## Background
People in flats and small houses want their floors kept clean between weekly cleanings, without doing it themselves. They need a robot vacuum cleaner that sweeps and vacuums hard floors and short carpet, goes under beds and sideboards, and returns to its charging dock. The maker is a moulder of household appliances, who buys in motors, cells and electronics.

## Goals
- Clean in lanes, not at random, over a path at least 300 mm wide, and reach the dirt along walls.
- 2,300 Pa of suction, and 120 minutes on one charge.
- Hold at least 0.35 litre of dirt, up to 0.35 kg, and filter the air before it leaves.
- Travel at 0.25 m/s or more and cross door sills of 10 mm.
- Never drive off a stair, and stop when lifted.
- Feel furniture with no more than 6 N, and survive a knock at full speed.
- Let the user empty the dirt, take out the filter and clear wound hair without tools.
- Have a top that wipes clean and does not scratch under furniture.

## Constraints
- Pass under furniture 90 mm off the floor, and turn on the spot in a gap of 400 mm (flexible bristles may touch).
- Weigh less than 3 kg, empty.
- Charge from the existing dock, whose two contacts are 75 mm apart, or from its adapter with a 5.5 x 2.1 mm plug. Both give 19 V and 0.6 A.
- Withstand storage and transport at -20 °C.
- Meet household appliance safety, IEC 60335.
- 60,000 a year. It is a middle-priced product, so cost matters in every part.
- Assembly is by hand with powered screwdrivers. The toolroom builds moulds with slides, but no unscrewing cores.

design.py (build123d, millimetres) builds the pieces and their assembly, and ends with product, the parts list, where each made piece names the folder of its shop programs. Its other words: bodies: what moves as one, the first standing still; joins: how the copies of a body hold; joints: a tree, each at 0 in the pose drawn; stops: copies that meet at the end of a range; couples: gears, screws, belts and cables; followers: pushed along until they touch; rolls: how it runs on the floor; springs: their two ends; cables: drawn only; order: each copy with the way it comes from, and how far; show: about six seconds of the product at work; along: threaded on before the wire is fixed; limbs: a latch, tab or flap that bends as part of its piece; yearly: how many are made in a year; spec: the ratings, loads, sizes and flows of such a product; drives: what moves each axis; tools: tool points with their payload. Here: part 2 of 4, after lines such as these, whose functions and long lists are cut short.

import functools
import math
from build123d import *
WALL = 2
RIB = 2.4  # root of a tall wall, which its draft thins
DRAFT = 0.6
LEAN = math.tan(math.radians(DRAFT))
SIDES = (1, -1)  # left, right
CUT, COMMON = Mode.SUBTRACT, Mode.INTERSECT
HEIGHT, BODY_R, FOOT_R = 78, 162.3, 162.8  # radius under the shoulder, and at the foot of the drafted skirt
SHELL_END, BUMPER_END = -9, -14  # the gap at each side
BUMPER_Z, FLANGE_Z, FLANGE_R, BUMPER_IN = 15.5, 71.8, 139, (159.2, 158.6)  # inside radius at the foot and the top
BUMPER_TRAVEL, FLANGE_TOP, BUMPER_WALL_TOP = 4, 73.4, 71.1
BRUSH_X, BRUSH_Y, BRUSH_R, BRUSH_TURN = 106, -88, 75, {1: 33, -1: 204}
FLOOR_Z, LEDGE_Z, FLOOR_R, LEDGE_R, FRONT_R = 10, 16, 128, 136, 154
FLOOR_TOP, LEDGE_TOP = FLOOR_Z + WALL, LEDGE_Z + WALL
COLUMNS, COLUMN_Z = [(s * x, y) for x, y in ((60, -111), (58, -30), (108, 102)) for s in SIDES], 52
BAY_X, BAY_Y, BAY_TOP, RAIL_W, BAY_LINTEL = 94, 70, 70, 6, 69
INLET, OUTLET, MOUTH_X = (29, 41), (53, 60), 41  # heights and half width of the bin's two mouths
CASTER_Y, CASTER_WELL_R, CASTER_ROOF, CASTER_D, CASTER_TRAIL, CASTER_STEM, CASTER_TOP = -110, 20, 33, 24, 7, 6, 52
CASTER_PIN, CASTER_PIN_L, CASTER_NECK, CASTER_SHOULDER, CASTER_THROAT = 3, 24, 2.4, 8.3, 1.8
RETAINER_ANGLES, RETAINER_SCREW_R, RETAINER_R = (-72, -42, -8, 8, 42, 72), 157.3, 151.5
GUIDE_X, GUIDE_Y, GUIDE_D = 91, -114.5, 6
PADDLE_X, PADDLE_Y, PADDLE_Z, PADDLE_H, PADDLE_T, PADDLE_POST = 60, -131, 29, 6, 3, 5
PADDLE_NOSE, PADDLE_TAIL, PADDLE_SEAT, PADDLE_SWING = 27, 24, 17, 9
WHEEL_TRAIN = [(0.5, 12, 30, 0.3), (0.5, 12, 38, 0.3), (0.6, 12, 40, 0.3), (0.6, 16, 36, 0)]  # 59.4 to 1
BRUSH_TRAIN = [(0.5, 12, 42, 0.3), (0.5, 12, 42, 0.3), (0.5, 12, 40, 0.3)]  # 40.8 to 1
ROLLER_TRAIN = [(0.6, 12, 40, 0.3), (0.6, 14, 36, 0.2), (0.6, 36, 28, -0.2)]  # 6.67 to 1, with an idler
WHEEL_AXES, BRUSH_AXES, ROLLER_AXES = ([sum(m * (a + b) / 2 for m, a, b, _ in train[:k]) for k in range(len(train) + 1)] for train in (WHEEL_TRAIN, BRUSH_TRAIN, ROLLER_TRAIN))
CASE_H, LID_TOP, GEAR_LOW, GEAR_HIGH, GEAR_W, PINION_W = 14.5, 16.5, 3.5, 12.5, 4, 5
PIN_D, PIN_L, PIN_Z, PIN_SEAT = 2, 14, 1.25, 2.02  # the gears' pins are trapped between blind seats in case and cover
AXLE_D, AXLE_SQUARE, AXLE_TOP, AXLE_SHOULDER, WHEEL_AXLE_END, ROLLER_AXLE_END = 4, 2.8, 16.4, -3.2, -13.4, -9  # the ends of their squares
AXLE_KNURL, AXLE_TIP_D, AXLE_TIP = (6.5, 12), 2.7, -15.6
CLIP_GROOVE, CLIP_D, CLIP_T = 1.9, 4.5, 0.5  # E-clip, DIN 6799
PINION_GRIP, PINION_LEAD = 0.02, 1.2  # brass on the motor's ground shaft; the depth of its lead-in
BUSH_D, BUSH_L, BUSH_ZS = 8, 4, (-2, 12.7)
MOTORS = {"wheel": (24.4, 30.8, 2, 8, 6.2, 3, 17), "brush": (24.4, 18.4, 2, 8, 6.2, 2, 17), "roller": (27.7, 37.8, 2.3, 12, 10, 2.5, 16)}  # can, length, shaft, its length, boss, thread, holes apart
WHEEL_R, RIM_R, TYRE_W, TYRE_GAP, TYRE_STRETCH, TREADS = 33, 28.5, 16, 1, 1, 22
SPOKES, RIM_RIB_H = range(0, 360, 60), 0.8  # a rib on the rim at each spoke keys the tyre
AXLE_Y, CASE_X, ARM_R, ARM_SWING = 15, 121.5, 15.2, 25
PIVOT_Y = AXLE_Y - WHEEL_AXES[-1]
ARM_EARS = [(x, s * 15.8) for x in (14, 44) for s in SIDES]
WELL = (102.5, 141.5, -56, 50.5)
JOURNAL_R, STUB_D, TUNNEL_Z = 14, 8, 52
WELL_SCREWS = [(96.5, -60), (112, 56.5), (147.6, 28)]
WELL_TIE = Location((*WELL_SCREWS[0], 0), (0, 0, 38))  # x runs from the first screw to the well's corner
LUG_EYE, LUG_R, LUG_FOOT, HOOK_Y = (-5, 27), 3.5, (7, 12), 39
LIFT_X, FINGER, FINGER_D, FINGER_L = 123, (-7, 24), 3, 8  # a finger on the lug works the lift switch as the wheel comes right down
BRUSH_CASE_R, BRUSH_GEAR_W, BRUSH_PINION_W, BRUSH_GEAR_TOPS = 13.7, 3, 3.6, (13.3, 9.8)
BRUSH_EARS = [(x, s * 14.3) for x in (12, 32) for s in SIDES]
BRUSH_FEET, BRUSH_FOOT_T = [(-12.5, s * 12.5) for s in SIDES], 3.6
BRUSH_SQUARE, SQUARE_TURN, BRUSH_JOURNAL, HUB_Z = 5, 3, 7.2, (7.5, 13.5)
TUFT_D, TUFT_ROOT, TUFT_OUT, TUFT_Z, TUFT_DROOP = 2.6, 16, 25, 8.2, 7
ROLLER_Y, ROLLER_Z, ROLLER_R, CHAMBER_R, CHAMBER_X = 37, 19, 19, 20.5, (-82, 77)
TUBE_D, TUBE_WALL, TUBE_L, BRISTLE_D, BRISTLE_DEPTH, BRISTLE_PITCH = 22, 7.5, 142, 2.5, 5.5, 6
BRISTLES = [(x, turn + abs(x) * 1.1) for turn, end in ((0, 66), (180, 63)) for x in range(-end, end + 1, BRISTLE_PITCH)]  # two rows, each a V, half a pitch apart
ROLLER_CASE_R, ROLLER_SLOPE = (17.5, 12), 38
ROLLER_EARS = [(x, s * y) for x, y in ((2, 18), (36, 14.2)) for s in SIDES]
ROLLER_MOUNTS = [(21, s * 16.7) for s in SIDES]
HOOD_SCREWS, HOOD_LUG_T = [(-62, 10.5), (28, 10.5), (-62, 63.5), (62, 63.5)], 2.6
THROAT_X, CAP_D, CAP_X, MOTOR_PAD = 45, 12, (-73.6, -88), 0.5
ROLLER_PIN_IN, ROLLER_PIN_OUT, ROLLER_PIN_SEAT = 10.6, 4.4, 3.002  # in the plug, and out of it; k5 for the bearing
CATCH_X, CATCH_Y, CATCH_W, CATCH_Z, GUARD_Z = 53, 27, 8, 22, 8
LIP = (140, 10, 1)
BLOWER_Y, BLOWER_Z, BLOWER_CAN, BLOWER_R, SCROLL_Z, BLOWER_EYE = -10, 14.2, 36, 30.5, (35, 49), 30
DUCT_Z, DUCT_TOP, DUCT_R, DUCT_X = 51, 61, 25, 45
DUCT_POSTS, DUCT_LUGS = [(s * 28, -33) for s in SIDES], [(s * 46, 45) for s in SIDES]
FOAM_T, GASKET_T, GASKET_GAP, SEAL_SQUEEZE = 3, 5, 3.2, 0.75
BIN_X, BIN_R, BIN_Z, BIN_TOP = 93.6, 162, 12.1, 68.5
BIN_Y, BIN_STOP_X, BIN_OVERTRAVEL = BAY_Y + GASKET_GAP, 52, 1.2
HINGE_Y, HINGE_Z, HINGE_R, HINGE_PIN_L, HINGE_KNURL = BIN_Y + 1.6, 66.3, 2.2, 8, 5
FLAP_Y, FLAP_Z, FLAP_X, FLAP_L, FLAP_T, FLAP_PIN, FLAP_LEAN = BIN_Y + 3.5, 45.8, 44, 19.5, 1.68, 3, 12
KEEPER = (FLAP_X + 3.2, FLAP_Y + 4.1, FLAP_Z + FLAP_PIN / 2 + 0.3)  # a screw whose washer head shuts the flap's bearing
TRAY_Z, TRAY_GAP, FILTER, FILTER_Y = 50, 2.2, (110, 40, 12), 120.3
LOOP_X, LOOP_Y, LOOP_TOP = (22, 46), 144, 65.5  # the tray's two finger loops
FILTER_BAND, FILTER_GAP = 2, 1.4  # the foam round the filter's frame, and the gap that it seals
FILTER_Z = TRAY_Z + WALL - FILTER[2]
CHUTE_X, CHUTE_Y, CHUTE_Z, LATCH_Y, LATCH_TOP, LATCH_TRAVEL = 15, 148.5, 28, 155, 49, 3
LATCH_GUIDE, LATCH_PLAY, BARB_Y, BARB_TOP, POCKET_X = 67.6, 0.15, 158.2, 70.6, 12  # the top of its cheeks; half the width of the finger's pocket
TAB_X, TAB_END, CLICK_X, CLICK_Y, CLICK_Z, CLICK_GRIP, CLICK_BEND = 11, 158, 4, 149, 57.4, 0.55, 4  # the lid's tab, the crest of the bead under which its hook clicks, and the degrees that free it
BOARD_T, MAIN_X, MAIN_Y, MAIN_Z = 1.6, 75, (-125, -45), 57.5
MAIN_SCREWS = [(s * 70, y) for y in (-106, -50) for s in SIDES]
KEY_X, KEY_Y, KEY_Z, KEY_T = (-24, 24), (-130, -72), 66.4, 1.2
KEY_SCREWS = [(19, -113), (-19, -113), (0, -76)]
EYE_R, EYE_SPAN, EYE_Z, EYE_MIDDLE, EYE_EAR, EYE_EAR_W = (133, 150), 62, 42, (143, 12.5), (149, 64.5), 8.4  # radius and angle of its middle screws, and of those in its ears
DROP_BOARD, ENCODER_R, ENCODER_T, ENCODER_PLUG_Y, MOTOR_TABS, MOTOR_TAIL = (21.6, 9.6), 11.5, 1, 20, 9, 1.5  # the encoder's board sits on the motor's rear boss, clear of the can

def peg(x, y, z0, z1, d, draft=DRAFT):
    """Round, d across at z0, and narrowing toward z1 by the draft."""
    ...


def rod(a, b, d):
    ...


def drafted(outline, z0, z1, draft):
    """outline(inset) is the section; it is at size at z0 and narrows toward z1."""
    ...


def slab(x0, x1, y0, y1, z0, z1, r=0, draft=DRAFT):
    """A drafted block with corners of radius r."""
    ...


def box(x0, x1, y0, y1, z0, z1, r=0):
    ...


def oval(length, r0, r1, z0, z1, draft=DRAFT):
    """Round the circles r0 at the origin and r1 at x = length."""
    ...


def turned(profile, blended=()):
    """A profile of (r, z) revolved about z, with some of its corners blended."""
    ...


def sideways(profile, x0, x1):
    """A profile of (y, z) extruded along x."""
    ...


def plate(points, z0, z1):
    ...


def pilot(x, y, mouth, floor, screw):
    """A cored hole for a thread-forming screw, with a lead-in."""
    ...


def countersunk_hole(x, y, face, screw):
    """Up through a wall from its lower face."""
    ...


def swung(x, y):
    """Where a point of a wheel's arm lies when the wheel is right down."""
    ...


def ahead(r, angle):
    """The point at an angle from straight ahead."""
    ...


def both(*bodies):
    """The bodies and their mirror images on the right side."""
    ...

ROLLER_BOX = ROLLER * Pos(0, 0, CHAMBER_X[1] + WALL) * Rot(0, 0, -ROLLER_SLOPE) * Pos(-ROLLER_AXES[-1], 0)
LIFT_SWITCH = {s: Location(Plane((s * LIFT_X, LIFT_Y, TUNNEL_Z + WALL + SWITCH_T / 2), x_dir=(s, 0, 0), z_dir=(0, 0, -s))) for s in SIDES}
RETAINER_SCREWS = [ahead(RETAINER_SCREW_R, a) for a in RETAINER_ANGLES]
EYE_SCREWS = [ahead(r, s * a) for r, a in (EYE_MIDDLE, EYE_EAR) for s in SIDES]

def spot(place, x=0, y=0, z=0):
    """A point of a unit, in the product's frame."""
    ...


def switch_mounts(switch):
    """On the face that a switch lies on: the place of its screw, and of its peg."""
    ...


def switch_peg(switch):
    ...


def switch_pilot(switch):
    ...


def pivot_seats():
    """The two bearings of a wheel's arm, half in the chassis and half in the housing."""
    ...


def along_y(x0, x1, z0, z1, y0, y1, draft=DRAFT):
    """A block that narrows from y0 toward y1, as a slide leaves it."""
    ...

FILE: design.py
def make_retainer():
    low = BUMPER_Z - WALL
    with BuildPart() as retainer:
        add(turned([(RETAINER_R, low), (FOOT_R - 1.2, low), (FOOT_R, BUMPER_Z - 0.8), (FOOT_R, BUMPER_Z), (RETAINER_R, BUMPER_Z)]) & box(-200, 200, -200, BUMPER_END - 2, 0, 90))
        add(both(box(GUIDE_X - GUIDE_D, GUIDE_X + GUIDE_D, GUIDE_Y - 13, GUIDE_Y + 4, low, BUMPER_Z, 2)))
        add(both(peg(GUIDE_X, GUIDE_Y, BUMPER_Z, LEDGE_TOP + 0.5, GUIDE_D)))  # in slots of the chassis: they guide the bumper and hold it against the paddles' springs
        add([countersunk_hole(x, y, low, 2.2) for x, y in RETAINER_SCREWS], mode=CUT)  # flush, to pass over a sill of 13 mm
    return retainer.part


def make_paddle():
    half, nose_r = PADDLE_H / 2, 3
    wall_r = BUMPER_IN[0] + (BUMPER_IN[1] - BUMPER_IN[0]) * (PADDLE_Z + half - BUMPER_Z) / (BUMPER_WALL_TOP - BUMPER_Z)
    nose_y = -math.sqrt((wall_r - nose_r) ** 2 - (PADDLE_X + PADDLE_NOSE) ** 2) - PADDLE_Y
    with BuildPart() as paddle:
        with BuildSketch():
            Circle(4.5)
            with Locations(((PADDLE_NOSE - PADDLE_TAIL) / 2, 0)):
                Rectangle(PADDLE_NOSE + PADDLE_TAIL, PADDLE_T)
            with Locations((-PADDLE_TAIL, PADDLE_T / 4)):
                SlotOverall(1.5 * PADDLE_T, PADDLE_T, rotation=90)  # the pip that works the switch
            with Locations((PADDLE_NOSE, nose_y)):
                Circle(nose_r)
                Circle(1.2, mode=CUT)
            Circle(PADDLE_POST / 2 + 0.1, mode=CUT)
        extrude(amount=half, both=True)
        add(rod((PADDLE_SEAT, 0, 0), (PADDLE_SEAT, PADDLE_T / 2 + 3, 0), 3.8))  # spigot of the spring
    return paddle.part


# Gears and their cases

def teeth(module, count, shift, z0, z1, tooth_at):
    """Involute teeth of 20 degrees, with 0.16 module of backlash in each pair."""
    angle, pitch = math.radians(20), module * count / 2
    base, tip, root = pitch * math.cos(angle), pitch + module * (1 + shift), pitch - module * (1.25 - shift)
    involute = lambda a: math.tan(a) - a
    half = lambda r: (math.pi / 2 + 2 * shift * math.tan(angle) - 0.08) / count + involute(angle) - involute(math.acos(min(base / r, 1)))
    start, edges = max(base, root), []
    for k in range(count):
        middle = math.radians(tooth_at) + 2 * math.pi * k / count
        at = lambda r, side, on=0: (r * math.cos(middle + on + side * half(r)), r * math.sin(middle + on + side * half(r)), z0)
        flank = (start, (start + tip) / 2, tip)
        edges += [Edge.make_three_point_arc(*(at(r, -1) for r in flank)), Edge.make_line(at(tip, -1), at(tip, 1)), Edge.make_three_point_arc(*(at(r, 1) for r in flank[::-1])),
                  Edge.make_line(at(root, 1), at(root, -1, 2 * math.pi / count))]
        if root < base:
            edges += [Edge.make_line(at(root, s), at(base, s)) for s in SIDES]
    return Solid.extrude(Face(Wire(edges)), (0, 0, z1 - z0))


def pinion_teeth(stage, z0, z1):
    module, count, _, shift = stage
    return teeth(module, count, shift, z0, z1, 0)


def wheel_teeth(stage, z0, z1, hub_below, hub_above):
    """A wheel with a gap toward its pinion, cored on both sides to a web of 1.6."""
    module, _, count, shift = stage
    rim, middle = module * (count / 2 - 1.25 - shift) - 1.4, (z0 + z1) / 2
    with BuildPart() as wheel:
        add(teeth(module, count, -shift, z0, z1, 180 + 180 / count))
        add([turned([(hub, middle + s * 0.8), (rim, middle + s * 0.8), (rim + 0.1, z), (hub - 0.05, z)]) for s, z, hub in ((-1, z0, hub_below), (1, z1, hub_above))], mode=CUT)
    return wheel.part


def bore(d, z0, z1):
    return turned([(0, z0), (d / 2 + 0.2, z0), (d / 2, z0 + 0.2), (d / 2, z1 - 0.2), (d / 2 + 0.2, z1), (0, z1)])


def motor_pinion(stage, motor):
    with BuildPart() as pinion:
        add(pinion_teeth(stage, 0, PINION_W))
        add([peg(0, 0, 0, PINION_W, MOTORS[motor][2] - PINION_GRIP, 0), peg(0, 0, 0, PINION_LEAD, MOTORS[motor][2] + 0.1, 0)], mode=CUT)
    return pinion.part


def double_gear(train, k, width=GEAR_W, pinion_width=PINION_W):
    """The wheel of stage k, with the next stage's pinion on top."""
    module, count, _, shift = train[k + 1]
    with BuildPart() as gear:
        add(wheel_teeth(train[k], 0, width, 2.4, module * (count / 2 + 1 + shift) + 0.2))
        add(pinion_teeth(train[k + 1], width, width + pinion_width))
        add(bore(PIN_D + 0.12, 0, width + pinion_width), mode=CUT)
    return gear.part


def axle_gear(stage):
    """An output gear, pressed on the axle's knurl; its sleeve reaches from bush to bush."""
    with BuildPart() as gear:
        add(wheel_teeth(stage, GEAR_HIGH - 4.5, GEAR_HIGH, 3.8, 3.8))
        add(peg(0, 0, GEAR_HIGH - 4.5, WALL + 0.2, 6))
        add([bore(AXLE_D - 0.08, WALL + 0.2, GEAR_HIGH), peg(0, 0, WALL + 0.2, AXLE_KNURL[0], AXLE_D + 0.28)], mode=CUT)
    return gear.part


def make_motor_pinion():
    return motor_pinion(WHEEL_TRAIN[0], "wheel")


def make_first_gear():
    return double_gear(WHEEL_TRAIN, 0)


def make_second_gear():
    return double_gear(WHEEL_TRAIN, 1)


def make_third_gear():
    return double_gear(WHEEL_TRAIN, 2)


def make_wheel_gear():
    return axle_gear(WHEEL_TRAIN[-1])


def make_roller_pinion():
    return motor_pinion(ROLLER_TRAIN[0], "roller")


def make_roller_first_gear():
    return double_gear(ROLLER_TRAIN, 0)


def make_roller_idler():
    with BuildPart() as idler:
        add(wheel_teeth(ROLLER_TRAIN[1], 0, 4.5, 2.6, 2.6))
        add(bore(PIN_D + 0.12, 0, 4.5), mode=CUT)
    return idler.part


def make_roller_gear():
    return axle_gear(ROLLER_TRAIN[-1])


def make_brush_gear():
    return double_gear(BRUSH_TRAIN, 0, BRUSH_GEAR_W, BRUSH_PINION_W)


def make_brush_shaft():
    """The last gear of a side brush, with its journals and the 5 mm square for the brush, split into two legs that snap through the hub."""
    low, high = (z - LEDGE_TOP for z in HUB_Z)
    top = BRUSH_GEAR_TOPS[1] - BRUSH_GEAR_W - 0.5
    barb = [(1.2, low), (2.4, low), (2.84, low - 0.44), (2.84, low - 0.7), (2.3, low - 1.9), (1.2, low - 1.9)]  # a pull of about 32 N frees the brush
    with BuildPart() as shaft:
        add(wheel_teeth(BRUSH_TRAIN[-1], top - BRUSH_GEAR_W, top, 5, 3))
        add([peg(0, 0, top - BRUSH_GEAR_W, high, BRUSH_JOURNAL - 0.05), peg(0, 0, top, CASE_H - 0.2, 3.8)])
        add(Rot(0, 0, -SQUARE_TURN) * slab(-BRUSH_SQUARE / 2, BRUSH_SQUARE / 2, -BRUSH_SQUARE / 2, BRUSH_SQUARE / 2, high, low - 2, 0.6))
        add([Rot(0, 0, -SQUARE_TURN) * sideways([(s * y, z) for y, z in barb], -1.6, 1.6) for s in SIDES])
        add([Rot(0, 0, -SQUARE_TURN) * box(-4, 4, -1, 1, low - 3, high), peg(0, 0, high - 0.5, top - 1, 1.8)], mode=CUT)
    return shaft.part


def dowel(d, length):
    with BuildPart() as pin:
        add(peg(0, 0, 0, length, d, 0))
        chamfer(pin.edges().filter_by(GeomType.CIRCLE), d / 10)
    return pin.part


def washer(outside, inside, thickness):
    with BuildPart() as ring:
        with BuildSketch():
            Circle(outside / 2)
            Circle(inside / 2, mode=CUT)
        extrude(amount=thickness)
    return ring.part


def axle(end):
    with BuildPart() as shaft:
        add(peg(0, 0, AXLE_SHOULDER, AXLE_TOP, AXLE_D - 0.03, 0))
        chamfer(shaft.edges().group_by(Axis.Z)[-1], 0.3)
        add(box(-AXLE_SQUARE / 2, AXLE_SQUARE / 2, -AXLE_SQUARE / 2, AXLE_SQUARE / 2, end, AXLE_SHOULDER))
    return shaft.part


CLIP_Z = WHEEL_AXLE_END - 0.1 - CLIP_T


def make_wheel_axle():
    with BuildPart() as shaft:
        add([axle(WHEEL_AXLE_END), peg(0, 0, WHEEL_AXLE_END, AXLE_TIP, AXLE_TIP_D, 0)])
        add(Pos(0, 0, CLIP_Z - 0.1) * washer(AXLE_D, CLIP_GROOVE, CLIP_T + 0.1), mode=CUT)
    return shaft.part


def make_roller_axle():
    return axle(ROLLER_AXLE_END)


def gear_tub(length, r0, r1, ears, posts):
    """An open case; posts: (x, top) for each pin."""
    with BuildPart() as tub:
        add(oval(length, r0, r1, 0, CASE_H))
        add([peg(x, y, 0, CASE_H, 4.8) for x, y in ears])
        add(oval(length, r0 - WALL + 0.1, r1 - WALL + 0.1, CASE_H, WALL), mode=CUT)
        add([peg(x, 0, WALL - 1, top, 4.4) for x, top in posts])
        add([*(pilot(x, y, CASE_H, WALL, 2.2) for x, y in ears), *(peg(x, 0, PIN_Z, top, PIN_SEAT, 0) for x, top in posts)], mode=CUT)
    return tub.part


def gear_lid(length, r0, r1, ears, posts):
    """Its cover, with a spigot that centres it; posts: (x, foot) for each pin."""
    with BuildPart() as lid:
        add([oval(length, r0 - 0.15, r1 - 0.15, CASE_H, LID_TOP, 0), *(peg(x, y, CASE_H, LID_TOP, 4.9, 0) for x, y in ears)])
        add(oval(length, r0 - WALL, r1 - WALL, CASE_H, CASE_H - 1, 5))
        add(oval(length, r0 - WALL - 1.1, r1 - WALL - 1.1, CASE_H - 1, CASE_H, 0), mode=CUT)
        add([peg(x, 0, CASE_H + 1, foot, 4.4) for x, foot in posts])
        add([*(peg(x, y, CASE_H, LID_TOP, 2.4, 0) for x, y in ears), *(peg(x, 0, foot, PIN_Z + PIN_L + 0.2, PIN_SEAT, 0) for x, foot in posts)], mode=CUT)
    return lid.part


def motor_holes(motor, z0, z1):
    *_, boss, thread, apart = MOTORS[motor]
    return [peg(0, 0, z0, z1, boss + 0.1, 0), *(peg(0, s * apart / 2, z0, z1, thread + 0.3, 0) for s in SIDES)]


def bush_seat(x, mouth, floor):
    """The boss for a 4 x 8 x 4 sintered bush, and its bore; the bush is pressed to the floor, and the gear's sleeve keeps it there."""
    out = math.copysign(1, floor - mouth)
    seat = turned([(0, mouth), (BUSH_D / 2 + 0.25, mouth), (BUSH_D / 2 - 0.045, mouth + out * 1.05), (BUSH_D / 2 - 0.045, floor), (0, floor)])
    return peg(x, 0, mouth, floor + out, BUSH_D + 4), seat.moved(Pos(x, 0))


# Wheel units

def make_gear_case():
    length, shoulder = WHEEL_AXES[-1], WELL[0] + 0.3 - CASE_X
    boss, seat = bush_seat(length, WALL, BUSH_ZS[0])
    can = MOTORS["wheel"][0] / 2 + 0.15
    with BuildPart() as case:
        add(gear_tub(length, ARM_R, ARM_R, ARM_EARS, [(x, GEAR_LOW - 0.2) for x in WHEEL_AXES[1:-1]]))
        add(turned([(can, 0), (ARM_R - 0.2, 0), (ARM_R - 0.4, shoulder), (JOURNAL_R + 0.05, shoulder), (JOURNAL_R, shoulder - 3.5), (can + 0.25, shoulder - 3.5)]))  # the motor's sleeve is the inner pivot
        add([boss, turned([(9, 0), (10.4, 0), (10.3, -4), (9.1, -4)]).moved(Pos(length, 0))])  # the ring runs in the hub and keeps hair out
        add([seat, peg(length, 0, -5, 0, AXLE_D + 0.6, 0), *motor_holes("wheel", -1, WALL + 1)], mode=CUT)
    return case.part


def lug_outline(up):
    (x, y), (foot_x, foot_y) = LUG_EYE, LUG_FOOT
    return [(u, up * v) for u, v in ((foot_x, foot_y), (x + LUG_R - 0.3, y + 1.4), (x - LUG_R, y), (x - LUG_R - 1, foot_y - 2))]


def gear_cover(up):
    length, collar = WHEEL_AXES[-1], WELL[1] - 0.3 - CASE_X
    boss, seat = bush_seat(length, BUSH_ZS[1], BUSH_ZS[1] + BUSH_L)
    eye = LUG_EYE[0], up * LUG_EYE[1]
    with BuildPart() as cover:
        add(gear_lid(length, ARM_R, ARM_R, ARM_EARS, [(x, GEAR_HIGH + 0.2) for x in WHEEL_AXES[1:-1]]))
        add([boss, plate(lug_outline(up), CASE_H, LID_TOP), peg(*eye, CASE_H, LID_TOP, 2 * LUG_R, 0), peg(FINGER[0], up * FINGER[1], CASE_H, CASE_H - FINGER_L, FINGER_D + 0.12)])
        add([peg(0, 0, LID_TOP, collar, STUB_D + 2.4), peg(0, 0, collar, collar + 3, STUB_D)])  # the outer pivot
        add([seat, peg(*eye, CASE_H, LID_TOP, 2.5, 0), peg(0, 0, collar + 3, LID_TOP, STUB_D - 3.4)], mode=CUT)
    return cover.part


def make_left_gear_cover():
    return gear_cover(1)


def make_right_gear_cover():
    return gear_cover(-1)


def make_wheel_hub():
    near, far, boss = -TYRE_GAP, -TYRE_GAP - TYRE_W, AXLE_SHOULDER - 0.1
    web, half, seat = far + WALL, AXLE_SQUARE / 2 + 0.06, WHEEL_AXLE_END
    with BuildPart() as hub:
        add(turned([(0, seat), (6, seat), (6.1, far), (RIM_R + 1.2, far), (RIM_R + 1.2, far + 1.2), (RIM_R + 0.08, far + 1.2), (RIM_R - 0.08, near), (RIM_R - 1.8, near), (RIM_R - 2, web),
                    (13, web), (12.8, near), (11.4, near), (11.2, web), (8, web), (7.9, seat + WALL), (4, seat + WALL), (3.85, boss), (0, boss)]))
        add([Rot(0, 0, a) * rib for a in SPOKES for rib in (slab(12.2, RIM_R - 1, -0.7, 0.7, web - 1, near - 4), slab(RIM_R - 1, RIM_R + RIM_RIB_H, -1, 1, far + 1.2, near - 1))])
        add([slab(-half, half, -half, half, boss, WHEEL_AXLE_END - 1), slab(-half - 0.3, half + 0.3, -half - 0.3, half + 0.3, boss, boss - 0.4, 0, 40)], mode=CUT)
    return hub.part


def make_tyre():
    near, far = -TYRE_GAP, -TYRE_GAP - TYRE_W + 1.2
    middle, groove = (near + far) / 2, WHEEL_R - 2
    with BuildPart() as tyre:
        add(turned([(RIM_R - TYRE_STRETCH + 0.08, far), (WHEEL_R - 0.8, far), (WHEEL_R, far + 0.8), (WHEEL_R, near - 0.8), (WHEEL_R - 0.8, near), (RIM_R - TYRE_STRETCH - 0.08, near)]))
        add([Rot(0, 0, (k + stagger) * 360 / TREADS) * plate([(groove, -1.1), (WHEEL_R + 1, -1.7), (WHEEL_R + 1, 1.7), (groove, 1.1)], middle, z)
             for k in range(TREADS) for stagger, z in ((0.25, near), (0.75, far))], mode=CUT)
        add([Rot(0, 0, a) * box(RIM_R - 2, RIM_R + RIM_RIB_H - 0.3, -1, 1, far, near) for a in SPOKES], mode=CUT)
    return tyre.part


def wheel_housing_body(inset):
    """A tunnel over the arm and an arch over the wheel, solid."""
    x0, x1, y0, y1 = WELL
    g = WALL - inset
    arch = rod((x0 - 5, AXLE_Y, WHEEL_R), (x1, AXLE_Y, WHEEL_R), 2 * (WHEEL_R + 2 + g)) & slab(0, CASE_X + 1.2 + g, -100, 100, WHEEL_R, 80)
    return slab(x0 - g, x1 + g, y0 - g, y1 + g, WHEEL_R, 75, 3 + g) - (box(0, 200, -100, 100, TUNNEL_Z + g, 80) - arch)


def wheel_housing():
    lug_x, hook_z = CASE_X + (CASE_H + LID_TOP) / 2, WHEEL_R + LUG_EYE[1]
    roof, finger_y, switch = TUNNEL_Z - WHEEL_R, PIVOT_Y + FINGER[0], LIFT_SWITCH[1]
    (a, b), (c, d) = [swung(*corner) for corner in lug_outline(1)[:2]]
    stop_y = PIVOT_Y + a + (c - a) * (roof - b) / (d - b)  # the slot's end stops the lug when the wheel is right down
    with BuildPart() as housing:
        add(wheel_housing_body(0))
        add([*(peg(x, y, WHEEL_R, WHEEL_R + WALL, 9.4, 0) for x, y in WELL_SCREWS[1:]), WELL_TIE * oval(8, 4.2, 4, WHEEL_R, WHEEL_R + WALL, 0), switch_peg(switch),
             slab(lug_x - 1.3, lug_x + 1.3, HOOK_Y - 0.06, HOOK_Y + 8, TUNNEL_Z + 1, hook_z + 3)])
        add(wheel_housing_body(WALL), mode=CUT)
        add(slab(CASE_X + 2, CASE_X + LID_TOP, AXLE_Y - 1, AXLE_Y + 1, TUNNEL_Z + 1, WHEEL_R + ARM_R - 0.02))  # the arm's upper stop
        add(peg(*switch_mounts(switch)[0][:2], TUNNEL_Z + 1, TUNNEL_Z - 6.5, 4.8))
        add([*pivot_seats(), box(lug_x - 1.6, lug_x + 1.6, PIVOT_Y + LUG_EYE[0] - LUG_R - 2, stop_y, TUNNEL_Z - 1, TUNNEL_Z + 3), box(lug_x - 2, lug_x + 2, HOOK_Y + 3, HOOK_Y + 4.6, hook_z, hook_z + 4),
             box(CASE_X + CASE_H - FINGER_L - 0.6, lug_x, finger_y - 2.2, finger_y + 2.2, TUNNEL_Z - 1, TUNNEL_Z + 3), switch_pilot(switch),
             *(peg(x, y, WHEEL_R, WHEEL_R + WALL, 3.2, 0) for x, y in WELL_SCREWS)], mode=CUT)
    return housing.part


def make_left_wheel_housing():
    return wheel_housing()


def make_right_wheel_housing():
    with BuildPart() as housing:
        add(wheel_housing().mirror(Plane.YZ))
    return housing.part


# Caster

def caster_pin_hole(reach=15):
    """The pin's seat, open below through a throat; the slit behind it leaves a finger that springs aside, so that the roller pulls out by hand with 13 N."""
    half = CASTER_THROAT / 2
    slot = [(-1.7, -9), (-half, -1.6), (-half, -0.6), (0, 0.2), (1.7, 0.2), (3.3, 11.5), (4.5, 11.5), (2.8, -0.85), (half, -0.85), (half, -1.6), (2.2, -3.8), (7, -3.8), (7, -9)]
    return Pos(0, CASTER_TRAIL, CASTER_D / 2) * (rod((-reach, 0, 0), (reach, 0, 0), CASTER_NECK + 0.05) + sideways(slot, -reach, reach))


def make_caster_fork():
    deck, low = CASTER_ROOF - 5.5, 4
    cheek = [(-14, deck), (14, deck), (CASTER_TRAIL + 4.5, 9.5), (CASTER_TRAIL + 2, low), (-1, low), (-13.8, FLOOR_Z + 0.5)]  # its front is a skid, which lifts the roller on to a sill
    with BuildPart() as fork:
        add(turned([(0, deck), (18.5, deck), (18.5, deck + 1), (17.5, deck + WALL), (4.7, deck + WALL), (4.6, CASTER_ROOF), (CASTER_STEM / 2, CASTER_ROOF), (CASTER_STEM / 2 - 0.2, CASTER_TOP + 0.3), (0, CASTER_TOP + 0.3)]))
        add(both(sideways(cheek, 0, 20) & slab(8.3, 11.3, -30, 30, deck, 0)))
        add(slab(-9, 9, -13, -11, deck, 17))  # ties the cheeks ahead of the roller
        add([caster_pin_hole(), pilot(0, 0, CASTER_TOP + 0.3, CASTER_TOP - 7.2, 2.2), peg(0, 0, deck, CASTER_ROOF - 2, 5), peg(0, 0, CASTER_ROOF - 2, CASTER_TOP - 10, 2.4)], mode=CUT)
    return fork.part


def caster_pin_profile():
    half, neck = CASTER_PIN_L / 2, CASTER_NECK / 2
    end = [(CASTER_PIN / 2, CASTER_SHOULDER - 0.5), (neck, CASTER_SHOULDER), (neck, half - 0.3), (neck - 0.3, half), (0, half)]
    return [(r, -z) for r, z in reversed(end)] + end


def make_caster_pin():
    """Its thinner ends snap into the fork, and its shoulders lie between the cheeks."""
    with BuildPart() as pin:
        add(turned(caster_pin_profile()))
    return pin.part


def make_caster_roller():
    r, half = CASTER_D / 2, 8
    with BuildPart() as roller:
        with BuildSketch(Plane.XZ):
            with BuildLine():
                ThreePointArc((r - 2, -half + 0.5), (r, 0), (r - 2, half - 0.5))
                Polyline((r - 2, half - 0.5), (r - 3.4, half - 0.5), (r - 3.5, 1), (3.6, 1), (3.4, half), (1.6, half), (1.6, -half), (3.4, -half), (3.6, -1), (r - 3.5, -1), (r - 3.4, -half + 0.5), (r - 2, -half + 0.5))
            make_face()
        revolve(axis=Axis.Z)
    return roller.part


# Side brushes

def make_brush_case():
    length = BRUSH_AXES[-1]
    posts = [(x, top - BRUSH_GEAR_W - BRUSH_PINION_W - 0.2) for x, top in zip(BRUSH_AXES[1:], BRUSH_GEAR_TOPS)]
    with BuildPart() as case:
        add(gear_tub(length, BRUSH_CASE_R, BRUSH_CASE_R, BRUSH_EARS, posts))
        add([Rot(0, 0, math.degrees(math.atan2(y, x))) * Pos(10, 0) * oval(math.hypot(x, y) - 10, 3.6, 3.6, 0, BRUSH_FOOT_T) - oval(length, BRUSH_CASE_R - 1, BRUSH_CASE_R - 1, 1, 9, 0) for x, y in BRUSH_FEET])
        add([peg(length, 0, 0, -3, BRUSH_JOURNAL + 3.9), peg(length, 0, 1, posts[1][1] + 0.1, BRUSH_JOURNAL + 3.9)])
        add([peg(length, 0, 4, -3, BRUSH_JOURNAL + 0.2), *(peg(x, y, 0, BRUSH_FOOT_T, 3.2, 0) for x, y in BRUSH_FEET)], mode=CUT)
    return case.part


def make_brush_cover():
    length, foot = BRUSH_AXES[-1], BRUSH_GEAR_TOPS[1] + 0.5
    with BuildPart() as cover:
        add(gear_lid(length, BRUSH_CASE_R, BRUSH_CASE_R, BRUSH_EARS, [(x, top + 0.2) for x, top in zip(BRUSH_AXES[1:], BRUSH_GEAR_TOPS)]))
        add(peg(length, 0, CASE_H + 1, foot, 7))
        add([peg(length, 0, foot, CASE_H, 3.95), *motor_holes("brush", CASE_H, LID_TOP)], mode=CUT)
    return cover.part


TUFTS = [Rot(0, 0, a) * Pos(0, 0, TUFT_Z) * Rot(0, 90 + TUFT_DROOP, 0) for a in (0, 120, 240)]  # z runs out along each arm


def make_brush_hub(drilled=True):
    low, high = HUB_Z
    half = BRUSH_SQUARE / 2 + 0.1
    with BuildPart() as hub:
        add(turned([(0, low), (8.8, low), (9, 4), (11.5, 4), (11.6, 6.8), (11.5, 9.6), (6.2, 10.2), (6, high), (0, high)]))
        add([arm * turned([(0, 10), (2.5, 10), (2.3, TUFT_OUT - 0.5), (1.9, TUFT_OUT), (0, TUFT_OUT)]) for arm in TUFTS])
        add(slab(-half, half, -half, half, high, low, 0.5), mode=CUT)
        if drilled:
            add([arm * turned([(0, TUFT_ROOT - 0.78), (TUFT_D / 2, TUFT_ROOT), (TUFT_D / 2, TUFT_OUT + 1), (0, TUFT_OUT + 1)]) for arm in TUFTS], mode=CUT)
    return hub.part


def make_brush_tuft():
    bent = BRUSH_R * math.tan(math.radians(TUFT_DROOP)) + 1.25 - TUFT_Z
    with BuildPart() as tuft:
        add(peg(0, 0, TUFT_ROOT, TUFT_OUT + 2, TUFT_D - 0.06, 0))
        for x, y in [(0, 0), *(ahead(0.86, a) for a in range(0, 360, 60))]:
            start, run = Vector(x, y, TUFT_OUT + 1), Vector(-0.4 * x - bent, 2.2 * y, BRUSH_R - TUFT_OUT - 1)
            add(Solid.make_cone(0.38, 0.8, run.length, Plane(start, z_dir=run)))
    return tuft.part


FELT = (14, BRUSH_JOURNAL + 0.2, 1.5)


def make_felt_washer():
    return washer(*FELT)


# Roller unit

def hood_body(inset):
    """The vault over the roller and the throat that slopes up to the bin, solid."""
    g, (x0, x1) = WALL - inset, CHAMBER_X
    vault = rod((-100, ROLLER_Y, ROLLER_Z), (100, ROLLER_Y, ROLLER_Z), 2 * (CHAMBER_R + g)) & slab(x0 - g, x1 + g + 0.3 * (g == WALL), -50, 100, ROLLER_Z, 60)
    end = BAY_Y - RIB - 0.05 + 3 * bool(inset)
    slope = sideways([(ROLLER_Y - 4, ROLLER_Z), (ROLLER_Y - 4, ROLLER_Z + CHAMBER_R - 1 + g), (end + 0.3, INLET[1] + 3 + g), (end, ROLLER_Z)], -60, 60)
    return vault.fuse(slope & slab(-THROAT_X - g, THROAT_X + g, 0, 100, ROLLER_Z, 60))


def mount_holes():
    return [ROLLER_BOX * peg(x, y, -2.6, 40, 3.2, 0) for x, y in ROLLER_MOUNTS]


def make_roller_hood():
    x0, x1 = CHAMBER_X
    (_, y0, z0), (_, y1, z1) = sorted(spot(ROLLER_BOX, *p) for p in ROLLER_MOUNTS)
    bracket = [(y0 - 5, ROLLER_Z), (y0 - 4, z0 + 4), (y0 + 6, z0 + 7), (y1 - 4, z1 + 4), (y1 + 4, z1 + 4), (ROLLER_Y + 18, ROLLER_Z + 12), (ROLLER_Y + 19, ROLLER_Z)]
    with BuildPart() as hood:
        add(hood_body(0))
        add(sideways(bracket, x1 - 1, x1 + 3) & slab(x1 - 0.3, 100, -50, 100, ROLLER_Z, 60))
        add(box(x1 + WALL, 100, -50, 100, 0, 80), mode=CUT)  # the gearbox lies flat on this face
        add(rod((x0, ROLLER_Y, ROLLER_Z), (CAP_X[1] - 1, ROLLER_Y, ROLLER_Z), CAP_D + 4.3) & slab(CAP_X[1], 0, 0, 100, ROLLER_Z, 60))
        add([*(box(x - 4, x + 4, y + math.copysign(3.6, y - ROLLER_Y), y - math.copysign(8, y - ROLLER_Y), ROLLER_Z, ROLLER_Z + HOOD_LUG_T, 3) for x, y in HOOD_SCREWS),
             *(peg(x, y, DUCT_Z, ROLLER_Z + 15, 5.8, -DRAFT) for x, y in DUCT_LUGS)])
        add(hood_body(WALL), mode=CUT)
        add([rod((x0 + 1, ROLLER_Y, ROLLER_Z), (-100, ROLLER_Y, ROLLER_Z), CAP_D + 0.3), rod((x1 - 2, ROLLER_Y, ROLLER_Z), (100, ROLLER_Y, ROLLER_Z), BUSH_D + 4.3), *mount_holes(),
             *(peg(x, y, ROLLER_Z, ROLLER_Z + HOOD_LUG_T, 3.2, 0) for x, y in HOOD_SCREWS), *(pilot(x, y, DUCT_Z, DUCT_Z - 8.3, 2.9) for x, y in DUCT_LUGS)], mode=CUT)
    return hood.part


def make_roller_case():
    length = ROLLER_AXES[-1]
    boss, seat = bush_seat(length, WALL, BUSH_ZS[0])
    with BuildPart() as case:
        add(gear_tub(length, *ROLLER_CASE_R, ROLLER_EARS, [(ROLLER_AXES[1], GEAR_LOW - 0.2), (ROLLER_AXES[2], GEAR_HIGH - 4.7)]))
        add([boss, *(peg(x, y, 0, 10, 6) for x, y in ROLLER_MOUNTS), *(peg(0, s * MOTORS["roller"][-1] / 2, 1, WALL + MOTOR_PAD, 5.4, 0) for s in SIDES)])
        add([seat, peg(length, 0, -5, 0, AXLE_D + 0.6, 0), *motor_holes("roller", -1, WALL + 1), *(pilot(x, y, 0, 8.5, 2.9) for x, y in ROLLER_MOUNTS)], mode=CUT)
    return case.part


def make_roller_cover():
    boss, seat = bush_seat(ROLLER_AXES[-1], BUSH_ZS[1], BUSH_ZS[1] + BUSH_L)
    with BuildPart() as cover:
        add(gear_lid(ROLLER_AXES[-1], *ROLLER_CASE_R, ROLLER_EARS, [(x, GEAR_HIGH + 0.2) for x in ROLLER_AXES[1:-1]]))
        add(boss)
        add(seat, mode=CUT)
    return cover.part


BRISTLE_PLACES = [Pos(0, 0, z) * Rot(0, 0, turn) * Rot(0, 90, 0) for z, turn in BRISTLES]  # z runs out along each tuft


def make_roller_tube():
    """Its thick wall gives each tuft a blind hole, 2.2 diameters deep."""
    r, floor = BRISTLE_D / 2, TUBE_D / 2 - BRISTLE_DEPTH
    hole = turned([(0, floor - 0.6 * r), (r, floor), (r, TUBE_D), (0, TUBE_D)])
    with BuildPart() as tube:
        Cylinder(TUBE_D / 2, TUBE_L)
        Cylinder(TUBE_D / 2 - TUBE_WALL, TUBE_L, mode=CUT)
        add([place * hole for place in BRISTLE_PLACES], mode=CUT)
    return tube.part


def make_roller_tuft():
    with BuildPart() as tuft:
        add(turned([(0, TUBE_D / 2 - BRISTLE_DEPTH), (BRISTLE_D / 2 - 0.03, TUBE_D / 2 - BRISTLE_DEPTH), (BRISTLE_D / 2 - 0.03, TUBE_D / 2), (2.6, ROLLER_R - 0.2), (0, ROLLER_R)]))
    return tuft.part


def roller_plug(boss_r, boss_top):
    """A flange on the tube's end (z = 0), and a spigot that is glued into it."""
    r = TUBE_D / 2 - TUBE_WALL - 0.05
    return turned([(0, -8), (r - 0.4, -8), (r - 0.05, -7.4), (r + 0.02, 0), (TUBE_D / 2 + 3, 0), (TUBE_D / 2 + 3, WALL), (boss_r, WALL), (boss_r - 0.05, boss_top), (0, boss_top)])


def make_drive_plug():
    half, top = AXLE_SQUARE / 2 + 0.15, CHAMBER_X[1] - 1.5 - TUBE_L / 2
    with BuildPart() as plug:
        add(roller_plug(3.8, top))
        add([slab(-half, half, -half, half, top, -6), slab(-half - 0.5, half + 0.5, -half - 0.5, half + 0.5, top, top - 0.7, 0, 40)], mode=CUT)
    return plug.part


def make_idle_plug():
    top = -CAP_X[0] - TUBE_L / 2
    with BuildPart() as plug:
        add(roller_plug(2.2, top))
        add(bore(2.98, -8, top), mode=CUT)
    return plug.part


def make_roller_pin():
    """Knurled in the plug, and ground for the bearing."""
    with BuildPart() as pin:
        add(turned([(0, -ROLLER_PIN_IN), (1.2, -ROLLER_PIN_IN), (1.53, 0.3 - ROLLER_PIN_IN), (1.53, 0), (ROLLER_PIN_SEAT / 2, 0), (ROLLER_PIN_SEAT / 2, ROLLER_PIN_OUT - 0.3), (1.2, ROLLER_PIN_OUT), (0, ROLLER_PIN_OUT)]))
    return pin.part


def make_end_cap():
    """Holds a 683 bearing, 3 x 7 x 3. A sleeve through the hole in its end pushes the inner ring on to the pin, so that the balls take no press."""
    length, r = CAP_X[0] - CAP_X[1], CAP_D / 2
    with BuildPart() as cap:
        add(turned([(3.8, 0), (9, 0), (9, 1.4), (r + 0.08, 1.4), (r - 0.06, length - 0.5), (r - 0.5, length), (2.3, length), (2.3, length - WALL), (2.9, length - WALL), (3, 3), (3.455, 3), (3.455, 0.3)]))
    return cap.part


LIP_PLACE = Location((0, ROLLER_Y + 18.6, GUARD_Z), (225, 0, 0))  # y runs down to the floor


def make_roller_guard():
    x0, x1 = CHAMBER_X
    edge, lip_y = CATCH_Y - 0.3, LIP_PLACE.position.Y
    # The barb's underside slopes, so that a pull of about 12 N frees each catch
    hook = [(edge, GUARD_Z), (edge + 0.1, CATCH_Z - 0.2), (edge + 1, CATCH_Z + 0.55), (edge + 1, CATCH_Z + 1), (edge - 0.3, CATCH_Z + 3.2), (edge - 1.3, CATCH_Z + 3.2), (edge - 1.5, GUARD_Z)]
    with BuildPart() as guard:
        add(box(CAP_X[1] - 8, x1 + 1.6, ROLLER_Y - edge, ROLLER_Y + edge, GUARD_Z, FLOOR_Z, 4))
        add(box(-TUBE_L / 2 - 3, TUBE_L / 2 + 3, ROLLER_Y - 18.5, lip_y + 0.6, 0, FLOOR_Z), mode=CUT)
        add(both(box(CATCH_X - 21, CATCH_X - 7, ROLLER_Y - edge, ROLLER_Y - edge + 3, GUARD_Z + 1, FLOOR_Z)), mode=CUT)  # for a fingernail
        add(sideways([(lip_y - 3.2, GUARD_Z - 1.6), (lip_y - 2.4, GUARD_Z - 2.4), (lip_y, GUARD_Z), (lip_y + 2, GUARD_Z), (lip_y + 2, FLOOR_Z), (lip_y + 0.4, FLOOR_Z)], -TUBE_L / 2 - 3, TUBE_L / 2 + 3))  # seat of the lip
        add([sideways([(ROLLER_Y + s * y, z) for y, z in hook], -60, 60) & slab(x - CATCH_W / 2, x + CATCH_W / 2, 0, 80, GUARD_Z, 30) for s in SIDES for x in (CATCH_X, -CATCH_X)])
        add([slab(x, x + 1.8, ROLLER_Y - 6.2, ROLLER_Y + 6.2, FLOOR_Z - 1, top) for x, top in ((x0 - 1.9, ROLLER_Z - 3), (CAP_X[1] - 2.1, ROLLER_Z + 2))])  # saddle and end stop of the cap
        add(rod((x0 + 1, ROLLER_Y, ROLLER_Z), (x0 - 3, ROLLER_Y, ROLLER_Z), CAP_D + 0.1), mode=CUT)
    return guard.part


def make_floor_lip():
    length, width, thickness = LIP
    with BuildPart() as lip:
        add(box(-length / 2, length / 2, 0, width, 0, thickness))
    return lip.part


# Air path

DUCT_END = BAY_Y - RIB - 1.5
DUCT_FACE = Location((0, DUCT_END, DUCT_Z), (90 + 2 * DRAFT, 0, 0))  # y runs up its end, z into it


def duct_body(inset, z0, z1, draft, past=0):
    """Round over the blower, widening to the bulkhead."""
    flare = math.atan2(DUCT_X - DUCT_R, DUCT_END - BLOWER_Y)

    def outline(g):
        r, end = DUCT_R - inset - g, DUCT_END + past - g
        x, y = r * math.cos(flare), BLOWER_Y - r * math.sin(flare)
        wide = x + (end - y) * math.tan(flare)
        return Wire([Edge.make_three_point_arc((x, y), (0, BLOWER_Y - r), (-x, y)), *Wire.make_polygon([(-x, y), (-wide, end), (wide, end), (x, y)], close=False).edges()])
    return drafted(outline, z0, z1, draft)


def make_duct():
    with BuildPart() as duct:
        add(duct_body(0, DUCT_Z, DUCT_TOP, 2 * DRAFT))
        for x, y in DUCT_POSTS + DUCT_LUGS:
            add(Location((x, y, 0), (0, 0, math.degrees(math.atan2(max(y, BLOWER_Y) - y, -x)))) * oval(15, 3.8, 6, DUCT_Z, DUCT_Z + WALL, 0))
        add(duct_body(WALL - 0.2, DUCT_TOP, DUCT_Z + WALL, 2 * DRAFT, 5), mode=CUT)
        add([peg(0, BLOWER_Y, DUCT_Z, DUCT_Z + WALL, BLOWER_EYE + 2, 0), *(peg(x, y, DUCT_Z, DUCT_Z + WALL, 3.2, 0) for x, y in DUCT_POSTS + DUCT_LUGS)], mode=CUT)
    return duct.part


def make_duct_lid():
    with BuildPart() as lid:
        add(duct_body(0.2, DUCT_TOP, DUCT_TOP + WALL, 0))
        add(duct_body(WALL, DUCT_TOP, DUCT_TOP - 1, 0, -2))  # a tongue locates it for welding
        add(duct_body(WALL + 1.1, DUCT_TOP, DUCT_TOP - 1, 0, 5), mode=CUT)
    return lid.part

def make_duct_gasket():
    with BuildPart() as gasket:
        add(box(-DUCT_X - 2, DUCT_X + 2, -1.5, DUCT_TOP + WALL + 1.5 - DUCT_Z, 0, FOAM_T, 2))
        add(box(-MOUTH_X, MOUTH_X, OUTLET[0] - DUCT_Z, OUTLET[1] - DUCT_Z, 0, FOAM_T, 1), mode=CUT)
    return gasket.part


BLOWER_GASKET, BLOWER_PAD = (46, BLOWER_EYE + 2, FOAM_T), (BLOWER_CAN - 1, 14, FOAM_T)


def make_blower_gasket():
    return washer(*BLOWER_GASKET)


def make_blower_pad():
    return washer(*BLOWER_PAD)


# Bin

def bin_body(inset, z0, z1):
    """The bin's drafted outline between two heights, solid."""
    x, r = BIN_X - inset, BIN_R - inset
    rounded = turned([(0, BIN_Z + inset), (r - 4 + inset / 2, BIN_Z + inset), (r + 6 * LEAN, BIN_Z + 4 + inset / 2), (r + 70 * LEAN, FLOOR_Z + 70), (0, FLOOR_Z + 70)])
    return rounded & slab(-x, x, BIN_Y + inset, 200, FLOOR_Z, 80, 0, -DRAFT) & box(-100, 100, 0, 200, z0, z1)


def chute(grow, z0, z1, draft):
    return slab(-CHUTE_X - grow, CHUTE_X + grow, CHUTE_Y - grow, 180, z0, z1, 0, draft)


def latch_room(play):
    """The inside of the chute."""
    return bin_body(WALL + play, CHUTE_Z + WALL, 80) & chute(-play, CHUTE_Z + WALL, 80, -DRAFT)


def bin_notches():
    """Open at the top: for the finger and the latch's pad, the lid's tab, and the lid's knuckle."""
    return [slab(-POCKET_X, POCKET_X, LATCH_Y, 180, LATCH_TOP - WALL - LATCH_TRAVEL - 0.3, 80, 0, -DRAFT), box(-TAB_X - 0.4, TAB_X + 0.4, CHUTE_Y - 4, CHUTE_Y + 1, BIN_TOP - WALL - 0.1, 80),
            slab(-BIN_X + 1.4, BIN_X - 1.4, 60, 80, BIN_TOP, HINGE_Z - HINGE_R - 0.2)]


def seat_y(z):
    """The flap's seat leans, so that the flap's weight keeps it shut."""
    lean = math.radians(FLAP_LEAN)
    return FLAP_Y - FLAP_T / math.cos(lean) + (FLAP_Z - z) * math.tan(lean)


def bin_mouths():
    return [box(-MOUTH_X, MOUTH_X, 20, end + 0.3, *heights) for heights, end in ((INLET, seat_y(INLET[0])), (OUTLET, BIN_Y + WALL))]


def hinge_holes(inner, d):
    return both(rod((inner, HINGE_Y, HINGE_Z), (140, HINGE_Y, HINGE_Z), d))


def bead_window():
    """Through the chute's floor and up its wall, under the bead."""
    front, back, lean = CLICK_Y - 0.85, CLICK_Y + 0.4, (CLICK_Z - BIN_Z) * LEAN
    window = [(front - lean, BIN_Z), (back + lean, BIN_Z), (back, CLICK_Z), (CLICK_Y, CLICK_Z), (front, CLICK_Z - 0.85)]
    return sideways(window, -10, 10) & slab(-CLICK_X - 1.2, CLICK_X + 1.2, 100, 200, CLICK_Z, BIN_Z, 0, -DRAFT)


def make_bin():
    floor, sill, head = BIN_Z + WALL, INLET[0] - 2.5, FLAP_Z - 1.5
    seat = [(BIN_Y + 1, floor - 1), (seat_y(sill) + 0.15, floor - 1), (seat_y(sill), sill), (seat_y(head), head), (BIN_Y + 1, head)]
    bead = [(CLICK_Y - 1.2, CLICK_Z - 1.2), (CLICK_Y, CLICK_Z), (CLICK_Y, CLICK_Z + 0.4), (CLICK_Y - 1.2, CLICK_Z + 2.8)]
    x, y, keeper_z = KEEPER
    with BuildPart() as dust_bin:
        add(bin_body(0, 0, BIN_TOP))
        add(bin_body(WALL, 0, 80) - chute(RIB, BIN_Z, 80, DRAFT), mode=CUT)
        add([latch_room(0), chute(0.3, 0, CHUTE_Z, DRAFT) & peg(0, 0, 0, CHUTE_Z, 2 * (BIN_R - 1.4))], mode=CUT)
        add([*bin_notches(), peg(0, LATCH_Y, CHUTE_Z - 1, CHUTE_Z + 3, 5.4, 0)], mode=CUT)
        add([sideways(bead, -CLICK_X - 1, CLICK_X + 1), sideways(seat, -FLAP_X - 1, FLAP_X + 1)])
        # The flap's bearings with the bosses of their keepers, and the ribs that carry the filter tray
        add(both(slab(FLAP_X + 0.4, FLAP_X + 2.8, BIN_Y + 1, y, floor - 1, keeper_z), peg(x, y, keeper_z, floor - 1, 4.6, -DRAFT)))
        add([*both(slab(61, 63, BIN_Y + 1, BIN_Y + 8, floor - 1, TRAY_Z), slab(BIN_X - 7, BIN_X - 0.5, 104, 106, floor - 1, TRAY_Z),
                   Rot(0, 0, 68) * slab(BIN_R - 7, BIN_R - 1, -1, 1, BIN_Z + 4, TRAY_Z)), *both(Rot(0, 0, 68) * slab(BIN_R - 7, BIN_R - 3.5, -1, 1, floor - 1, BIN_Z + 5, 0, 0))])
        add([*both(box(FLAP_X, FLAP_X + 3, FLAP_Y - FLAP_PIN / 2 - 0.15, FLAP_Y + FLAP_PIN / 2 + 0.15, FLAP_Z - FLAP_PIN / 2, TRAY_Z), pilot(x, y, keeper_z, keeper_z - 12, 2.2)),
             slab(-FLAP_X - 0.4, FLAP_X + 0.4, 60, seat_y(sill) - WALL + 0.1, FLOOR_Z, sill - WALL), *bin_mouths(), bead_window(), *hinge_holes(BIN_X - 3, PIN_D + 0.15)], mode=CUT)
    return dust_bin.part


def bin_section(z, gap, z0, z1):
    """A plate that fits the bin's inside at height z."""
    g = (z - FLOOR_Z) * LEAN - WALL - gap
    return (peg(0, 0, z0, z1, 2 * (BIN_R + g), 0) & box(-BIN_X - g, BIN_X + g, BIN_Y - g, 200, z0, z1)) - chute(RIB - (z - BIN_Z) * LEAN + gap, z0, z1, 0)


def loop_eyes():
    return both(along_y(LOOP_X[0] + WALL, LOOP_X[1] - WALL, TRAY_Z + WALL + 0.6, LOOP_TOP - WALL, 180, LOOP_Y - 1))


def make_filter_tray():
    gap = FILTER_GAP - 0.15  # at the floor of the drafted pocket
    x, y0, y1 = FILTER[0] / 2 + gap, FILTER_Y - FILTER[1] / 2 - gap, FILTER_Y + FILTER[1] / 2 + gap
    floor = FILTER_Z - FOAM_T
    with BuildPart() as tray:
        add(bin_section(TRAY_Z, TRAY_GAP, TRAY_Z, TRAY_Z + WALL))
        add(slab(-x - 1.6, x + 1.6, y0 - 1.6, y1 + 1.6, floor - 1.6, TRAY_Z, 2.6 + gap, -DRAFT))
        add(slab(-x, x, y0, y1, floor, TRAY_Z + WALL, 1 + gap, -DRAFT), mode=CUT)
        with BuildSketch(Plane.XY.offset(floor)):  # the coarse grid under the foam
            with Locations((0, FILTER_Y)), GridLocations(13.3, 12.4, 8, 3):
                Rectangle(11.5, 10.6)
        extrude(amount=-WALL, mode=CUT)
        add(both(slab(*LOOP_X, LOOP_Y, LOOP_Y + RIB, TRAY_Z + 1, LOOP_TOP)))  # lifted at the rear, the tray tilts out from under the hinge's seal
        add(loop_eyes(), mode=CUT)
    return tray.part


def wiper(z, inside, front):
    """A foam strip on a plate at height z, which the bin's walls squeeze."""
    with BuildPart() as seal:
        add(bin_section(z, -SEAL_SQUEEZE, 0, FOAM_T))
        fillet(seal.edges().filter_by(Axis.Z).filter_by(lambda edge: abs(edge.center().X) > 2 * CHUTE_X or edge.center().Y > CHUTE_Y), SEAL_SQUEEZE)
        add(box(-100, 100, front, 200, 0, FOAM_T), mode=COMMON)
        add(bin_section(z, inside, 0, FOAM_T), mode=CUT)
    return seal.part


def make_tray_seal():
    return wiper(TRAY_Z, TRAY_GAP, BAY_Y)


def make_lid_seal():
    return wiper(BIN_TOP - WALL, TRAY_GAP, BIN_Y + WALL + FOAM_T - 0.4)


def make_hinge_seal():
    """On the inside of the bin's front; the lid's knuckle turns on its upper edge."""
    half = BIN_X + (OUTLET[1] - FLOOR_Z) * LEAN - WALL
    with BuildPart() as seal:
        add(box(-half, half, OUTLET[1] + 1.4 - FLOOR_Z, HINGE_Z - 1.15 - FLOOR_Z, 0, FOAM_T))
    return seal.part


def hinge_seats():
    return hinge_holes(BIN_X - HINGE_PIN_L, PIN_D - 0.03)


def make_hinge_pin():
    return dowel(PIN_D, HINGE_PIN_L)


def filter_outline(grow, z0, z1):
    x, y = FILTER[0] / 2 + grow, FILTER[1] / 2 + grow
    return box(-x, x, -y, y, z0, z1, 1 + grow)


def make_filter_foam():
    with BuildPart() as foam:
        add(filter_outline(FILTER_GAP - 0.2, 0, FOAM_T))
    return foam.part


def hook_window():
    """Through the lid's tab, over the barb of its hook."""
    return sideways([(CLICK_Y - 1, BIN_TOP), (CLICK_Y + 0.4, BIN_TOP), (CLICK_Y + 0.3, CLICK_Z + 0.15), (CLICK_Y - CLICK_GRIP, CLICK_Z - 0.7), (CLICK_Y - 0.9, CLICK_Z - 0.7)], -CLICK_X - 0.5, CLICK_X + 0.5)


def make_bin_lid():
    low, half = BIN_TOP - WALL, BIN_X + (HINGE_Z - HINGE_R - FLOOR_Z) * LEAN - WALL - 0.4
    tip = CLICK_Y - CLICK_GRIP
    hook = [(tip, low + 1), (tip, CLICK_Z - 1.1), (CLICK_Y + 0.5, CLICK_Z - 3), (CLICK_Y + 1.7, CLICK_Z - 3), (CLICK_Y + 1.9, low + 1)]  # a lift of 12 N frees it
    with BuildPart() as lid:
        add(bin_section(low, 0.45, low, BIN_TOP) & box(-100, 100, HINGE_Y, 200, 0, 80))
        add(rod((-half, HINGE_Y, HINGE_Z), (half, HINGE_Y, HINGE_Z), 2 * HINGE_R - 0.1))
        add(both(slab(FILTER[0] / 2 - 1, FILTER[0] / 2 + 1.2, FILTER_Y - 18, FILTER_Y + 18, low + 1, TRAY_Z + WALL)))  # they hold filter and tray down
        add(box(-TAB_X, TAB_X, CHUTE_Y - 8, TAB_END, low, BIN_TOP, 3))  # the tab overhangs the finger's pocket
        add(sideways(hook, -10, 10) & slab(-CLICK_X, CLICK_X, 100, 200, low + 1, 0))
        add([*hinge_seats(), hook_window()], mode=CUT)
    return lid.part


def make_flap():
    with BuildPart() as flap:
        add(box(-FLAP_X, FLAP_X, -FLAP_L, 0, 0, FLAP_T))
        add(rod((-FLAP_X - 4, 0, 0), (FLAP_X + 4, 0, 0), FLAP_PIN))
    return flap.part


def latch_scoop():
    """The room for a finger, between the latch's cheeks."""
    return slab(-POCKET_X - 0.7, POCKET_X + 0.7, 100, 200, LATCH_TOP, 80, 0, -DRAFT)


def make_latch():
    """Two cheeks, guided over 35 mm, carry the barbs; the pad between them reaches the bin's rear face and has a lip to draw the bin by."""
    low, under, x = CHUTE_Z + WALL + LATCH_TRAVEL, LATCH_TOP - WALL, POCKET_X + 0.7
    barb = [(CHUTE_Y + 0.3, LATCH_GUIDE), (BARB_Y - 1, BARB_TOP), (BARB_Y, BARB_TOP), (BARB_Y + 0.05, LATCH_GUIDE)]
    pad = turned([(LATCH_Y, under), (BIN_R + 0.3, under), (BIN_R + 0.3, LATCH_TOP + 1.5), (BIN_R - 1, LATCH_TOP + 1.5), (BIN_R - 1.2, LATCH_TOP), (LATCH_Y, LATCH_TOP)])
    with BuildPart() as latch:
        add(latch_room(LATCH_PLAY) & box(-20, 20, 100, 200, low, LATCH_GUIDE))
        add([latch_scoop(), slab(-x, x, 100, CLICK_Y + 0.4, LATCH_TOP, low, 0, -DRAFT), slab(-x - 0.5, x + 0.5, CLICK_Y + 2, 200, low, under) & peg(0, 0, low, under, 2 * (BIN_R - 3.2))], mode=CUT)
        add([pad & box(0.4 - POCKET_X, POCKET_X - 0.4, 100, 200, 0, 80), *both(sideways(barb, 0, 20) & slab(x + 0.35, CHUTE_X + 0.1, 100, 200, LATCH_GUIDE, 75))])
        add([peg(0, LATCH_Y, LATCH_TOP - 1, CHUTE_Z, 5.2), *(box(-10, 10, y, y + 1, LATCH_TOP, LATCH_TOP + 0.6) for y in (152, 154.5, 157))])
        add(pilot(0, LATCH_Y, CHUTE_Z, under, 2.2), mode=CUT)
    return latch.part


GASKET = (MOUTH_X + 5, INLET[0] - 4, OUTLET[1] + 3.8)  # half width, foot, top


def make_bin_gasket():
    half, foot, top = GASKET
    with BuildPart() as gasket:
        add(box(-half, half, foot - FLOOR_Z, top - FLOOR_Z, 0, GASKET_T, 2))
        add([box(-MOUTH_X, MOUTH_X, z0 - FLOOR_Z, z1 - FLOOR_Z, 0, GASKET_T, 1) for z0, z1 in (INLET, OUTLET)], mode=CUT)
    return gasket.part


# Boards, bare

def make_main_board():
    with BuildPart() as board:
        add(box(-MAIN_X, MAIN_X, *MAIN_Y, 0, BOARD_T, 3))
        add([*(peg(x, y, 0, BOARD_T, 3.2, 0) for x, y in MAIN_SCREWS), *(peg(x, y, 0, BOARD_T, 8, 0) for x, y in COLUMNS[:2])], mode=CUT)
    return board.part


def make_button_board():
    with BuildPart() as board:
        add(box(*KEY_X, *KEY_Y, 0, KEY_T, 2))
        add([peg(x, y, 0, KEY_T, 2.7, 0) for x, y in KEY_SCREWS], mode=CUT)
    return board.part


def make_sensor_board():
    with BuildPart() as board:
        with BuildSketch():
            Circle(EYE_R[1])
            Circle(EYE_R[0], mode=CUT)
            Polygon((0, 0), ahead(400, -EYE_SPAN), ahead(400, EYE_SPAN), align=None, mode=COMMON)
            for s, ear in zip(SIDES, EYE_SCREWS[2:]):
                SlotCenterPoint(ahead(EYE_R[1] - 4.5, s * (EYE_SPAN - 0.5)), ear, EYE_EAR_W)
            offset(amount=1)
            offset(amount=-1)  # rounds the inside corners
        extrude(amount=BOARD_T)
        add([peg(x, y, 0, BOARD_T, 3.2, 0) for x, y in EYE_SCREWS], mode=CUT)
    return board.part


def make_drop_sensor_board():
    with BuildPart() as board:
        Box(*DROP_BOARD, BOARD_T, align=(Align.CENTER, Align.CENTER, Align.MIN))
    return board.part


def make_encoder_board():
    with BuildPart() as board:
        with BuildSketch() as outline:
            Circle(ENCODER_R)
            Rectangle(15, ENCODER_PLUG_Y, align=(Align.CENTER, Align.MIN))  # carries the socket
            fillet(outline.vertices().filter_by(lambda corner: corner.Y > 1), 1)
        extrude(amount=ENCODER_T)
        add([peg(0, 0, 0, ENCODER_T, 3, 0), *(peg(s * MOTOR_TABS, 0, 0, ENCODER_T, 1.8, 0) for s in SIDES)], mode=CUT)
    return board.part


# Bought parts

MOTOR_THREADS = {"wheel": 3.5, "brush": 3, "roller": 3}  # depth


def motor_can(kind):
    """The front lies on z = 0, the shaft points to +z."""
    d, length, shaft, _, boss, thread, apart = MOTORS[kind]
    boss_h, tab = {"wheel": (1.6, 3.5), "brush": (1.6, 2.5), "roller": (2, 5)}[kind]
    with BuildPart() as can:
        add(turned([(0, -length - MOTOR_TAIL), (3.1, -length - MOTOR_TAIL), (3.1, -length), (d / 2 - 0.5, -length), (d / 2 - 0.5, -length + 2), (d / 2, -length + 2), (d / 2, -0.8), (d / 2 - 0.8, 0), (boss / 2, 0), (boss / 2, boss_h), (0, boss_h)]))
        add([box(s * MOTOR_TABS - 0.2, s * MOTOR_TABS + 0.2, -0.8, 0.8, -length - tab, -length) for s in SIDES])
        add([peg(0, 0, -length - 2, 2, shaft + 0.04, 0), *(peg(0, s * apart / 2, -MOTOR_THREADS[kind], 0, thread, 0) for s in SIDES)], mode=CUT)
    return can.part


def motor_shaft(kind, tail=1):
    _, length, shaft, out, *_ = MOTORS[kind]
    with BuildPart() as rotor:
        add(peg(0, 0, -length - tail, out, shaft, 0))
        chamfer(rotor.edges().group_by(Axis.Z)[-1], 0.2)
    return rotor.part
